We're getting a lot of calls from people who run crypto miners and want to move them from air to water cooling. They need a six-way liquid cooling manifold: one stream from the pump split to six cold plates, and a second identical unit to collect the warm coolant. Plan on 5,000 a year, costing us no more than €25 each, assembled and tested. We have the usual general machine shop with turning, milling, sheet metal and welding, and suppliers nearby for castings, mouldings, extrusions, plating, anodising and standard parts.

It screws onto the miner's cover plate, which is already drilled for four M3 screws on 120 x 12 mm, the 120 running lengthwise. The screws reach 4.5 mm past the plate. Miners stand side by side, so nothing, tubes included, may go beyond 225 mm lengthwise. Tubes can leave over either long side, and all six cold plates are on the same side. Keep the unit itself within 75 mm across, 25 mm high and 350 g. Customers use silicone tube, 10 or 8 mm bore to the cold plates and 12 or 10 mm to the pump. Some will want to fit their own standard G1/4 cooling fittings instead.

The pump gives 4.5 l/min at 2 bar. Coolant is water with 25% inhibited propylene glycol, up to 70 °C. Each cold plate drops about 10 kPa at its share, and I want every branch within 10% of the average. No leaks at 3 bar. People lean on tubes, so 100 N sideways at the end of any connection mustn't bend or loosen anything. The owner has to be able to bleed it, drain it and brush it out without special tools.

The designer's answer:

**What the cover plate and the tubes leave me**

The flow is small: 4.5 l/min in all, 0.75 l/min a branch. Pressure is low too. The hard parts are room, sealing and people pulling on tubes. Customers want to fit their own G1/4 fittings, so every tube connection has to be a G1/4 port with a flat seat, and our tube connections have to screw into it.

A row of bought tees would do the splitting, but it adds a joint between every pair of branches. I prefer one bar with a single passage, a gallery, along it. The six branches go on one long face. The inlet could go in four places:

- On top: a barb 22.5 mm long on a 22.5 mm bar stands about 45 mm high, against 25 mm allowed.
- On an end: the bar, the barb and one plug come to 221 mm, which leaves under 4 mm for the tube to turn. The tightest branch pitch, 28 mm, would add only 10 mm.
- In the same row as the branches: seven ports fit in 225 mm only at about 28 mm pitch. The second port from the middle then lies at 56 mm, and the holes for the cover screws at 60 mm leave no wall to its thread. Any closer and a spanner no longer fits.
- At mid-length of the opposite face: this fits, at 64.6 mm across.

I take the last. Each half of the gallery then carries only half the flow, and the inlet jet meets solid wall between the third and fourth branches.

Branch pitch is 30 mm. A 17 mm open-ended spanner reaches about 18 mm from the axis, and the next hexagon's corner is 20.2 mm away. The cover screws, at 60 mm from the middle, fall midway between ports at 45 and 75 mm. The outer branch is 22.5 mm from the end, so the 12.5 mm deep end port stops 3.4 mm short of the branch's thread. The bar is 195 mm long, or 202.6 mm over the plugs.

**The bar**

The section is 20 mm wide and 22.5 mm high, with 2 mm edge radii. The gallery and the ports lie 12.5 mm above the cover, so a customer's fitting of 25 mm across, your limit on height, just fits. On a 20 mm square bar anything over 20 mm across would touch the cover. A 17 mm hexagon is 19.6 mm over its corners, so a barb can stop at any angle with 2.7 mm to spare. A 25 mm square bar alone would weigh 294 g before drilling (558 mm² x 195 mm x 2.7 g/cm³), and the fittings add about 150 g.

Brass would suit the fittings, but a brass bar of this section is about 635 g. A moulded plastic bar is light, but a tightened fitting presses on its seat at about 40 MPa, and plastic creeps under that at 70 °C. So it is aluminium 6063-T6.

The gallery is 9 mm. Half the flow, 37.5 cm³/s through 63.6 mm², runs at 0.59 m/s, or 0.68 m/s where the barbs' stubs stand 1.7 mm into it and leave 55 mm². The velocity head there is 0.24 kPa. Against 10 kPa in a cold plate that moves the flow by about 1%. The collecting unit and, at worst, the inlet jet's whole 0.9 kPa bring that to about 7%.

The cost aim settles how the gallery is made. Drilling 195 mm deep in every bar is slow. A year's bars need about a kilometre of section, roughly 1,000 kg, which justifies a hollow extrusion. The bore comes 0.4 mm undersize and is reamed last, which also cuts away the burrs of the side ports.

The side ports are drilled, countersunk, tapped and spot-faced from two sides. The drill point leaves 3.8 mm of wall. The spot face is only 0.2 mm deep, but it raises the flat above the port's centre from 8 to 8.9 mm, enough for a 16.8 mm collar. It is 26 mm across: on one of 18.5 mm, which would do for our own barbs, a customer's wider collar would stand on the edge and lose 0.2 mm of squeeze. The fixing holes are blind, tapped 5.5 mm deep for the 4.5 mm screws, and leave 3.1 mm to the gallery. The bar is then tumbled and anodised blue. Its open ends let the baths drain.

**Nine seals, one pattern**

A parallel thread does not seal, so each fitting carries an O-ring in a groove under its collar. The ring is EPDM, which suits glycol, 13.5 x 1.2 mm and bought. It slips over the 13.157 mm thread and is held by the groove's 15.7 mm outer wall. The groove is 0.9 mm deep, so the squeeze is 25% once the rim stops on the seat, whatever the torque. The ring seals on a 14.5 mm circle, outside the 13.4 mm countersink.

The price of the slim bar is thread length. The stub has 5 mm of thread behind a 2 mm relief. In a side port the gallery cuts into the wall 5.3 mm below the seat, so at the thinnest place only 3.3 mm, or 2.5 turns, engages. At 3 N m the pull is about 1.1 kN (3 / (0.2 x 0.0132)). Counting half of those 3.3 mm as metal, the thread sees about 18 MPa in shear; the aluminium yields at about 90 MPa.

**Barbs for two tube sizes each**

Plastic barbs would be cheaper, but a sideways pull at 70 °C counts against them. I use brass C360, nickel-plated. At 35,000 a year they suit bar turning: 17 mm hexagon bar, everything cut in one chucking, then parted off.

The branch barb has a 10 mm neck and two 11.2 mm ridges, which stretch a 10 mm tube by 12% and an 8 mm tube by 40%. The main barb has a 12 mm neck and 13.4 mm ridges, 12% on a 12 mm tube and 34% on a 10 mm one. Both have a 9.8 mm mouth, so the main barb also starts in the smaller tube. One barb for two sizes also keeps the stock list short, which serves the cost.

I want coolant under 1.5 m/s. The main barb's 8.5 mm bore gives 1.3 m/s and still leaves 0.45 mm of wall at the mouth's edge, outside its chamfer. The branch bore is 8 mm.

The neck is 9.9 mm long, for one clamp. Room for a second 9 mm clamp on both sides would take the unit to about 83 mm across.

**Ends that open**

The extrusion is open at both ends, so each end gets the same G1/4 port and a brass plug in black nickel. The plug has a knurled rim and a coin slot. Loosening the higher plug bleeds air. With both out, the gallery drains and a flexible brush passes from end to end, bending past the stubs.

**Putting it together**

Flush the body and look through the gallery for chips. Grease the rings with silicone grease and press one into each groove. Screw in the two plugs, then the six branch barbs, then the main barb, all to about 3 N m. Cap the branches and test at 3 bar through the main barb.

**Check against the brief**

- Size: met, 202.6 x 64.6 x 22.5 mm against 225 x 75 x 25 mm. Tubes leave over the long sides.
- Mass: met, about 327 g against 350 g.
- Cover plate: met, four M3 on 120 x 12 mm.
- Tubes: all three sizes go on. The 8 mm tube has to be opened by hand to start.
- Customers' G1/4 fittings: met for room, up to 25 mm across (2 x 12.5 mm from the port's centre to the cover), on 26 mm spot faces. Sealing with other makers' rings is to be tested; the seat is flat only from 13.4 to 17.7 mm across, so I must check common rings against that.
- Branch flow within 10%: met on paper at about 7%, to be tested.
- 3 bar without leaks: to be tested. Groove fill is 76%, but I estimate 90% at the limits of ring and groove, above the 85% I would like. The groove's inner wall must come down from 12.4 to 12 mm, for about 80%.
- 100 N sideways: met by calculation for the barbs, open for the cover screws. The branch neck sees 29 MPa (100 N x 16.7 mm / 58 mm³). The main barb's thread relief sees about 54 MPa with preload, even with no help from the collar. Even soft brass C360 yields at about 125 MPa, which leaves room for notches. The collar lifts at about 4.4 N m, against 2.3 N m applied. A lifted branch pulls about 0.3 kN on the nearest cover screw if that screw takes it all, about 15 MPa in its thread, against 90 MPa at yield, but the screw's tightening comes on top and its torque has to be set.
- Bleed, drain and brush: missed while the miner stands in its row. With the next miner in place a plug has only 11 mm beside it, too little for a coin, so the miner must be pulled out first. Whether a coin frees a plug set to 3 N m is to be tested, but a 20 mm coin would need about 150 N at each edge, too much for fingers, so a lower torque has to be worked out. The tightest branch pitch would give only 5 mm more at each end, so I put it to you: may the owner pull the miner out for these jobs?
- €25: not costed; suppliers' quotes must come before release. The extruded bore, the single port pattern and one-chucking barbs serve it.

Weak spots that stay open: the collar's rim is only 0.55 mm wide, so I expect it to mark the seat from about 12 N m, and a plug from about 8.5 N m; the instructions must give the torque. Brass and aluminium share the coolant, so the plating, the anodising and the inhibitor all matter, and plain tap water must be ruled out in the instructions. A soak at 70 °C must prove the pairing first.

Your answer about pulling the miner out holds up the release. If it is no, I have to work out ends that open within 11 mm and still let a brush in, which the model below doesn't have.

design.py (build123d, millimetres) builds the pieces and their assembly, and ends with product, the parts list, where each made piece names the folder of its shop programs. Its other words: order: each copy with the way it comes from, and how far; stands: false if it is held, hung or bolted down; mounted: what a wall, door or bench holds; part_of: the larger machine; yearly: how many are made in a year; spec: the ratings, loads, sizes and flows of such a product; tools: tool points with their payload.

FILE: design.py
"""Six-way liquid cooling manifold: a bar with one gallery, seven hose barbs and two end plugs."""
from math import cos, radians, tan

from build123d import *


# Body
LENGTH = 195
WIDTH = 20
HEIGHT = 22.5
AXIS_H = 12.5  # gallery and ports above the cover plate, for G1/4 fittings up to 25 across
EDGE_R = 2
BRANCHES = 6
BRANCH_PITCH = 30
GALLERY_D = 9  # leaves a 5.5 mm wall for the side threads and 8 mm for the fixing holes
DRILL_ANGLE = 118  # point of the blind holes

# Fixing to the miner's cover plate: four blind M3 holes in the underside, between the ports and astride the gallery
FIXING_SPANS = (120, 12)  # along and across the bar
FIXING_D = 3
FIXING_PITCH = 0.5
FIXING_TAP_DEPTH = 5.5  # for screws that enter 4.5
FIXING_CORE_D = FIXING_D - FIXING_PITCH
FIXING_CORE_DEPTH = 6.5

# Ports and stubs, ISO 228 G1/4; each port has a flat seat, as stock cooling fittings need
THREAD_D = 13.157
THREAD_PITCH = 1.337  # 19 to the inch
ENTRY_D = 13.4  # countersink, wider than the tap so that the thread starts below the seat
CORE_D = 11.8  # tap drill
CORE_DEPTH = 12.5
TAP_DEPTH = 10
SPOT_D = 26  # seat of a side port, for collars up to 25; it runs out over the rounded edges
SPOT_DEPTH = 0.2
STUB_L = 7  # undercut and three turns of thread
STUB_CHAMFER = 0.9
UNDERCUT_D = 11.2  # thread relief
UNDERCUT_W = 2

# Face seals: the ring lies in a groove under the collar or head, whose rim stops on the seat at 25% squeeze
RING_BORE = 13.5  # seals on a circle of 14.5, outside the countersink
RING_CORD = 1.2
GROOVE_D = 15.7  # a little under the ring, which it holds and centres
GROOVE_INNER_D = 12.4
GROOVE_DEPTH = 0.9

# Hose barbs; the neck, where the tube is clamped, has the bore of the larger tube, which the ridges stretch by 12%
BRANCH_NECK_D = 10  # for silicone tube of 10 mm bore; one of 8 mm is stretched on
BRANCH_RIDGE_D = 11.2
BRANCH_BORE = 8  # plain from end to end
MAIN_NECK_D = 12
MAIN_RIDGE_D = 13.4
MAIN_BORE = 8.5  # plain from end to end
MOUTH_D = 9.8  # enters a tube of 10 mm bore
BARB_H = 22.5
MOUTH_CHAMFER = 0.2
COLLAR_D = 16.8
COLLAR_H = 3.2
HEX_AF = 17  # DIN 475, for an open-ended spanner
HEX_H = 2.6
HEX_BEVEL = 30
NECK_R = 0.5
RIDGE_PITCH = 3
RIDGE_LAND = 0.8
ROOT_W = 0.7
TIP_L = 3.8

# End plug, black nickel
HEAD_D = 17
HEAD_H = 3.8
HEAD_CHAMFER = 0.5
SLOT_W = 2
SLOT_DEPTH = 1.8
KNURL_TEETH = 52
KNURL_ANGLE = 30
KNURL_DEPTH = 0.25

# Where the threads leave the hexagons and slots
BRANCH_TURNS = (12, 32, 14, 22, -5, 12)
MAIN_TURN = -7
PLUG_TURNS = (-10, 65)

BRANCH_X = [(i - (BRANCHES - 1) / 2) * BRANCH_PITCH for i in range(BRANCHES)]
SEAT_Y = WIDTH / 2 - SPOT_DEPTH
HEAD_SEAT_D = HEAD_D - 2 * KNURL_DEPTH
HEX_TOP = COLLAR_H + HEX_H
HEX_CORNER_D = HEX_AF / cos(radians(30))
HEX_DROP = (HEX_CORNER_D - COLLAR_D) / 2 * tan(radians(HEX_BEVEL))
OUTER_RIDGE = BARB_H - TIP_L
INNER_RIDGE = OUTER_RIDGE - RIDGE_PITCH

# Seats of the ports and mouths of the fixing holes, z pointing out of the body
BRANCH_PORTS = [Plane((x, SEAT_Y, 0), (0, 0, 1), (0, 1, 0)) for x in BRANCH_X]
MAIN_PORT = Plane((0, -SEAT_Y, 0), (0, 0, 1), (0, -1, 0))
SIDE_PORTS = [*BRANCH_PORTS, MAIN_PORT]
END_PORTS = [Plane((way * LENGTH / 2, 0, 0), (0, 0, 1), (way, 0, 0)) for way in (-1, 1)]
PORTS = SIDE_PORTS + END_PORTS
FIXINGS = [Plane((spot.position.X, spot.position.Y, -AXIS_H), (1, 0, 0), (0, 0, -1)) for spot in GridLocations(*FIXING_SPANS, 2, 2)]


def point_length(drill_d):
    return drill_d / 2 / tan(radians(DRILL_ANGLE / 2))


def stub_outline(seat_d):
    """Half section of a G1/4 stub and the ring's groove, from the tip to the rim that seats at z = 0."""
    return [
        (THREAD_D / 2 - STUB_CHAMFER, -STUB_L),
        (THREAD_D / 2, STUB_CHAMFER - STUB_L),
        (THREAD_D / 2, -UNDERCUT_W),
        (UNDERCUT_D / 2, -UNDERCUT_W),
        (UNDERCUT_D / 2, 0),
        (GROOVE_INNER_D / 2, 0),
        (GROOVE_INNER_D / 2, GROOVE_DEPTH),
        (GROOVE_D / 2, GROOVE_DEPTH),
        (GROOVE_D / 2, 0),
        (seat_d / 2, 0),
    ]


def make_body():
    with BuildPart() as body:
        with BuildSketch(Plane.YZ):
            with Locations((0, HEIGHT / 2 - AXIS_H)):
                RectangleRounded(WIDTH, HEIGHT, EDGE_R)
            Circle(GALLERY_D / 2, mode=Mode.SUBTRACT)
        extrude(amount=LENGTH / 2, both=True)
        with BuildSketch(*SIDE_PORTS):
            Circle(SPOT_D / 2)
        extrude(amount=SPOT_DEPTH, mode=Mode.SUBTRACT)
        with Locations(*PORTS):
            CounterSinkHole(THREAD_D / 2, ENTRY_D / 2, TAP_DEPTH, 90)
            Hole(CORE_D / 2, CORE_DEPTH)
        with Locations(*FIXINGS):
            Hole(FIXING_D / 2, FIXING_TAP_DEPTH)
            Hole(FIXING_CORE_D / 2, FIXING_CORE_DEPTH)
        for holes, d, depth in ((SIDE_PORTS, CORE_D, CORE_DEPTH), (FIXINGS, FIXING_CORE_D, FIXING_CORE_DEPTH)):
            with Locations(*holes), Locations((0, 0, -depth - point_length(d) / 2)):
                Cone(0, d / 2, point_length(d), mode=Mode.SUBTRACT)
    return body.part


def hose_barb(neck_d, ridge_d, bore_d):
    bore, neck, ridge = bore_d / 2, neck_d / 2, ridge_d / 2
    with BuildPart() as barb:
        with BuildSketch(Plane.XZ) as outline:
            Polygon(
                (bore, MOUTH_CHAMFER - STUB_L),
                (bore + MOUTH_CHAMFER, -STUB_L),
                *stub_outline(COLLAR_D),
                (COLLAR_D / 2, COLLAR_H),
                (HEX_CORNER_D / 2, COLLAR_H + HEX_DROP),
                (HEX_CORNER_D / 2, HEX_TOP - HEX_DROP),
                (COLLAR_D / 2, HEX_TOP),
                (neck, HEX_TOP),
                (neck, INNER_RIDGE),
                (ridge, INNER_RIDGE),
                (ridge, INNER_RIDGE + RIDGE_LAND),
                (neck, OUTER_RIDGE - ROOT_W),
                (neck, OUTER_RIDGE),
                (ridge, OUTER_RIDGE),
                (ridge, OUTER_RIDGE + RIDGE_LAND),
                (MOUTH_D / 2, BARB_H),
                (bore + MOUTH_CHAMFER, BARB_H),
                (bore, BARB_H - MOUTH_CHAMFER),
                align=None,
            )
            fillet(outline.vertices().sort_by_distance((neck, HEX_TOP))[0], NECK_R)
        revolve(axis=Axis.Z)
        with BuildSketch(Plane.XY.offset(COLLAR_H)):
            Circle(HEX_CORNER_D)
            RegularPolygon(HEX_AF / 2, 6, major_radius=False, mode=Mode.SUBTRACT)
        extrude(amount=HEX_H, mode=Mode.SUBTRACT)
    return barb.part


def make_branch_barb():
    return hose_barb(BRANCH_NECK_D, BRANCH_RIDGE_D, BRANCH_BORE)


def make_main_barb():
    return hose_barb(MAIN_NECK_D, MAIN_RIDGE_D, MAIN_BORE)


def make_end_plug():
    with BuildPart() as plug:
        with BuildSketch(Plane.XZ):
            Polygon(
                (0, -STUB_L),
                *stub_outline(HEAD_SEAT_D),
                (HEAD_D / 2, KNURL_DEPTH),
                (HEAD_D / 2, HEAD_H - HEAD_CHAMFER),
                (HEAD_D / 2 - HEAD_CHAMFER, HEAD_H),
                (0, HEAD_H),
                align=None,
            )
        revolve(axis=Axis.Z)
        # Diamond knurl: two crossing rows of 90 degree grooves
        groove = KNURL_DEPTH / cos(radians(45))
        with Locations((0, 0, HEAD_H / 2)), PolarLocations(HEAD_D / 2, KNURL_TEETH):
            for hand in (1, -1):
                Box(groove, groove, 2 * HEAD_H, rotation=(hand * KNURL_ANGLE, 0, 45), mode=Mode.SUBTRACT)
        with BuildSketch(Plane.XY.offset(HEAD_H)):
            Rectangle(2 * HEAD_D, SLOT_W)
        extrude(amount=-SLOT_DEPTH, mode=Mode.SUBTRACT)
    return plug.part


def make_o_ring():
    # Drawn at its free size; in place it is flattened to the depth of the groove
    with BuildPart() as ring:
        Torus((RING_BORE + RING_CORD) / 2, RING_CORD / 2)
    return ring.part


if __name__ == "__main__":
    body, branch, main, plug, ring = make_body(), make_branch_barb(), make_main_barb(), make_end_plug(), make_o_ring()
    lying = Location((0, 0, AXIS_H))
    assembly = Compound(children=[
        lying * body,  # Body-1
        *[lying * port.location * Rot(Z=turn) * branch for port, turn in zip(BRANCH_PORTS, BRANCH_TURNS)],  # Branch barb
        lying * MAIN_PORT.location * Rot(Z=MAIN_TURN) * main,  # Main barb-1
        *[lying * port.location * Rot(Z=turn) * plug for port, turn in zip(END_PORTS, PLUG_TURNS)],  # End plug
        *[lying * port.location * Pos(Z=GROOVE_DEPTH / 2) * ring for port in PORTS],  # O-ring
    ])

BARBS = [f"Branch barb-{i + 1}" for i in range(BRANCHES)] + ["Main barb-1"]
PLUGS = [f"End plug-{i + 1}" for i in range(len(END_PORTS))]
G14 = {"d": THREAD_D, "pitch": THREAD_PITCH}
STUB_THREAD = [{"male": True, **G14, "from": [0, 0, -UNDERCUT_W], "to": [0, 0, -STUB_L]}]
M3 = {"d": FIXING_D, "pitch": FIXING_PITCH}
BODY_THREADS = [
    {"male": False, **thread, "from": list(hole.origin), "to": list(hole.offset(-depth).origin)}
    for holes, thread, depth in ((PORTS, G14, TAP_DEPTH), (FIXINGS, M3, FIXING_TAP_DEPTH))
    for hole in holes
]
MOUTH_Y = SEAT_Y + BARB_H - 1
TUBE_PUSH_N = 75
WORKING_BAR = 2
TOTAL_LPM = 4.5


def fit(fitting, port):
    """The greased ring is slipped over the thread and pressed into its groove, then the fitting is screwed home."""
    ring = f"O-ring-{PORTS.index(port) + 1}"
    group = f"{fitting} with ring"
    return [
        {"group": group, "steps": [{"put": [fitting]}, {"put": [ring], "from": list(-port.z_dir), "travel": 2 * STUB_L}]},
        {"put": [f"@{group}"], "from": list(port.z_dir), "travel": 2 * STUB_L},
    ]


product = {
    "name": "Six-way liquid cooling manifold",
    "yearly": 5000,
    "part_of": "liquid cooling loop of a crypto miner",
    "stands": False,
    "mounted": ["Body-1"],  # by four M3 screws through the miner's cover plate, which come with the plate
    "pieces": {
        "Body": {"folder": "body", "material": "aluminium 6063-T6", "finish": "#009be8 anodised aluminium", "threads": BODY_THREADS},
        "Branch barb": {"folder": "branch_barb", "material": "brass C360", "finish": "nickel", "threads": STUB_THREAD},
        "Main barb": {"folder": "main_barb", "material": "brass C360", "finish": "nickel", "threads": STUB_THREAD},
        "End plug": {"folder": "end_plug", "material": "brass C360", "finish": "#56504a nickel", "threads": STUB_THREAD},  # black nickel
        "O-ring": {"bought": f"ORING {RING_BORE}x{RING_CORD}", "material": "rubber EPDM", "finish": "black rubber"},
    },
    "order": [{"put": ["Body-1"]}, *[step for pair in zip(PLUGS + BARBS, END_PORTS + SIDE_PORTS) for step in fit(*pair)]],
    "spec": {
        "size": [LENGTH + 2 * HEAD_H, 2 * (SEAT_Y + BARB_H), HEIGHT],
        "grams": 327,
        "mates": [["Body-1", "G1/4"], ["Body-1", "M3"]],
        "swap": {"pull": [0, -1, 0], "grip": "Body-1", "tools": True},  # once the loop is drained and the seven tubes and four screws are off
        "loop": {"of": "PG25", "lpm": TOTAL_LPM, "bar": WORKING_BAR},  # inhibited, since brass and aluminium share it
        # Each flow is one branch's share; the main barb carries all six together
        "flows": [
            {"of": "PG25", "bar": WORKING_BAR, "lpm": TOTAL_LPM / BRANCHES, "bore": BRANCH_BORE, "in": [0, -MOUTH_Y, AXIS_H], "out": [x, MOUTH_Y, AXIS_H]}
            for x in BRANCH_X
        ],
        "loads": [{"in": "Body-1", "bar": WORKING_BAR}, {"on": "Main barb-1", "newtons": TUBE_PUSH_N, "way": [0, 1, 0]}],
    },
}
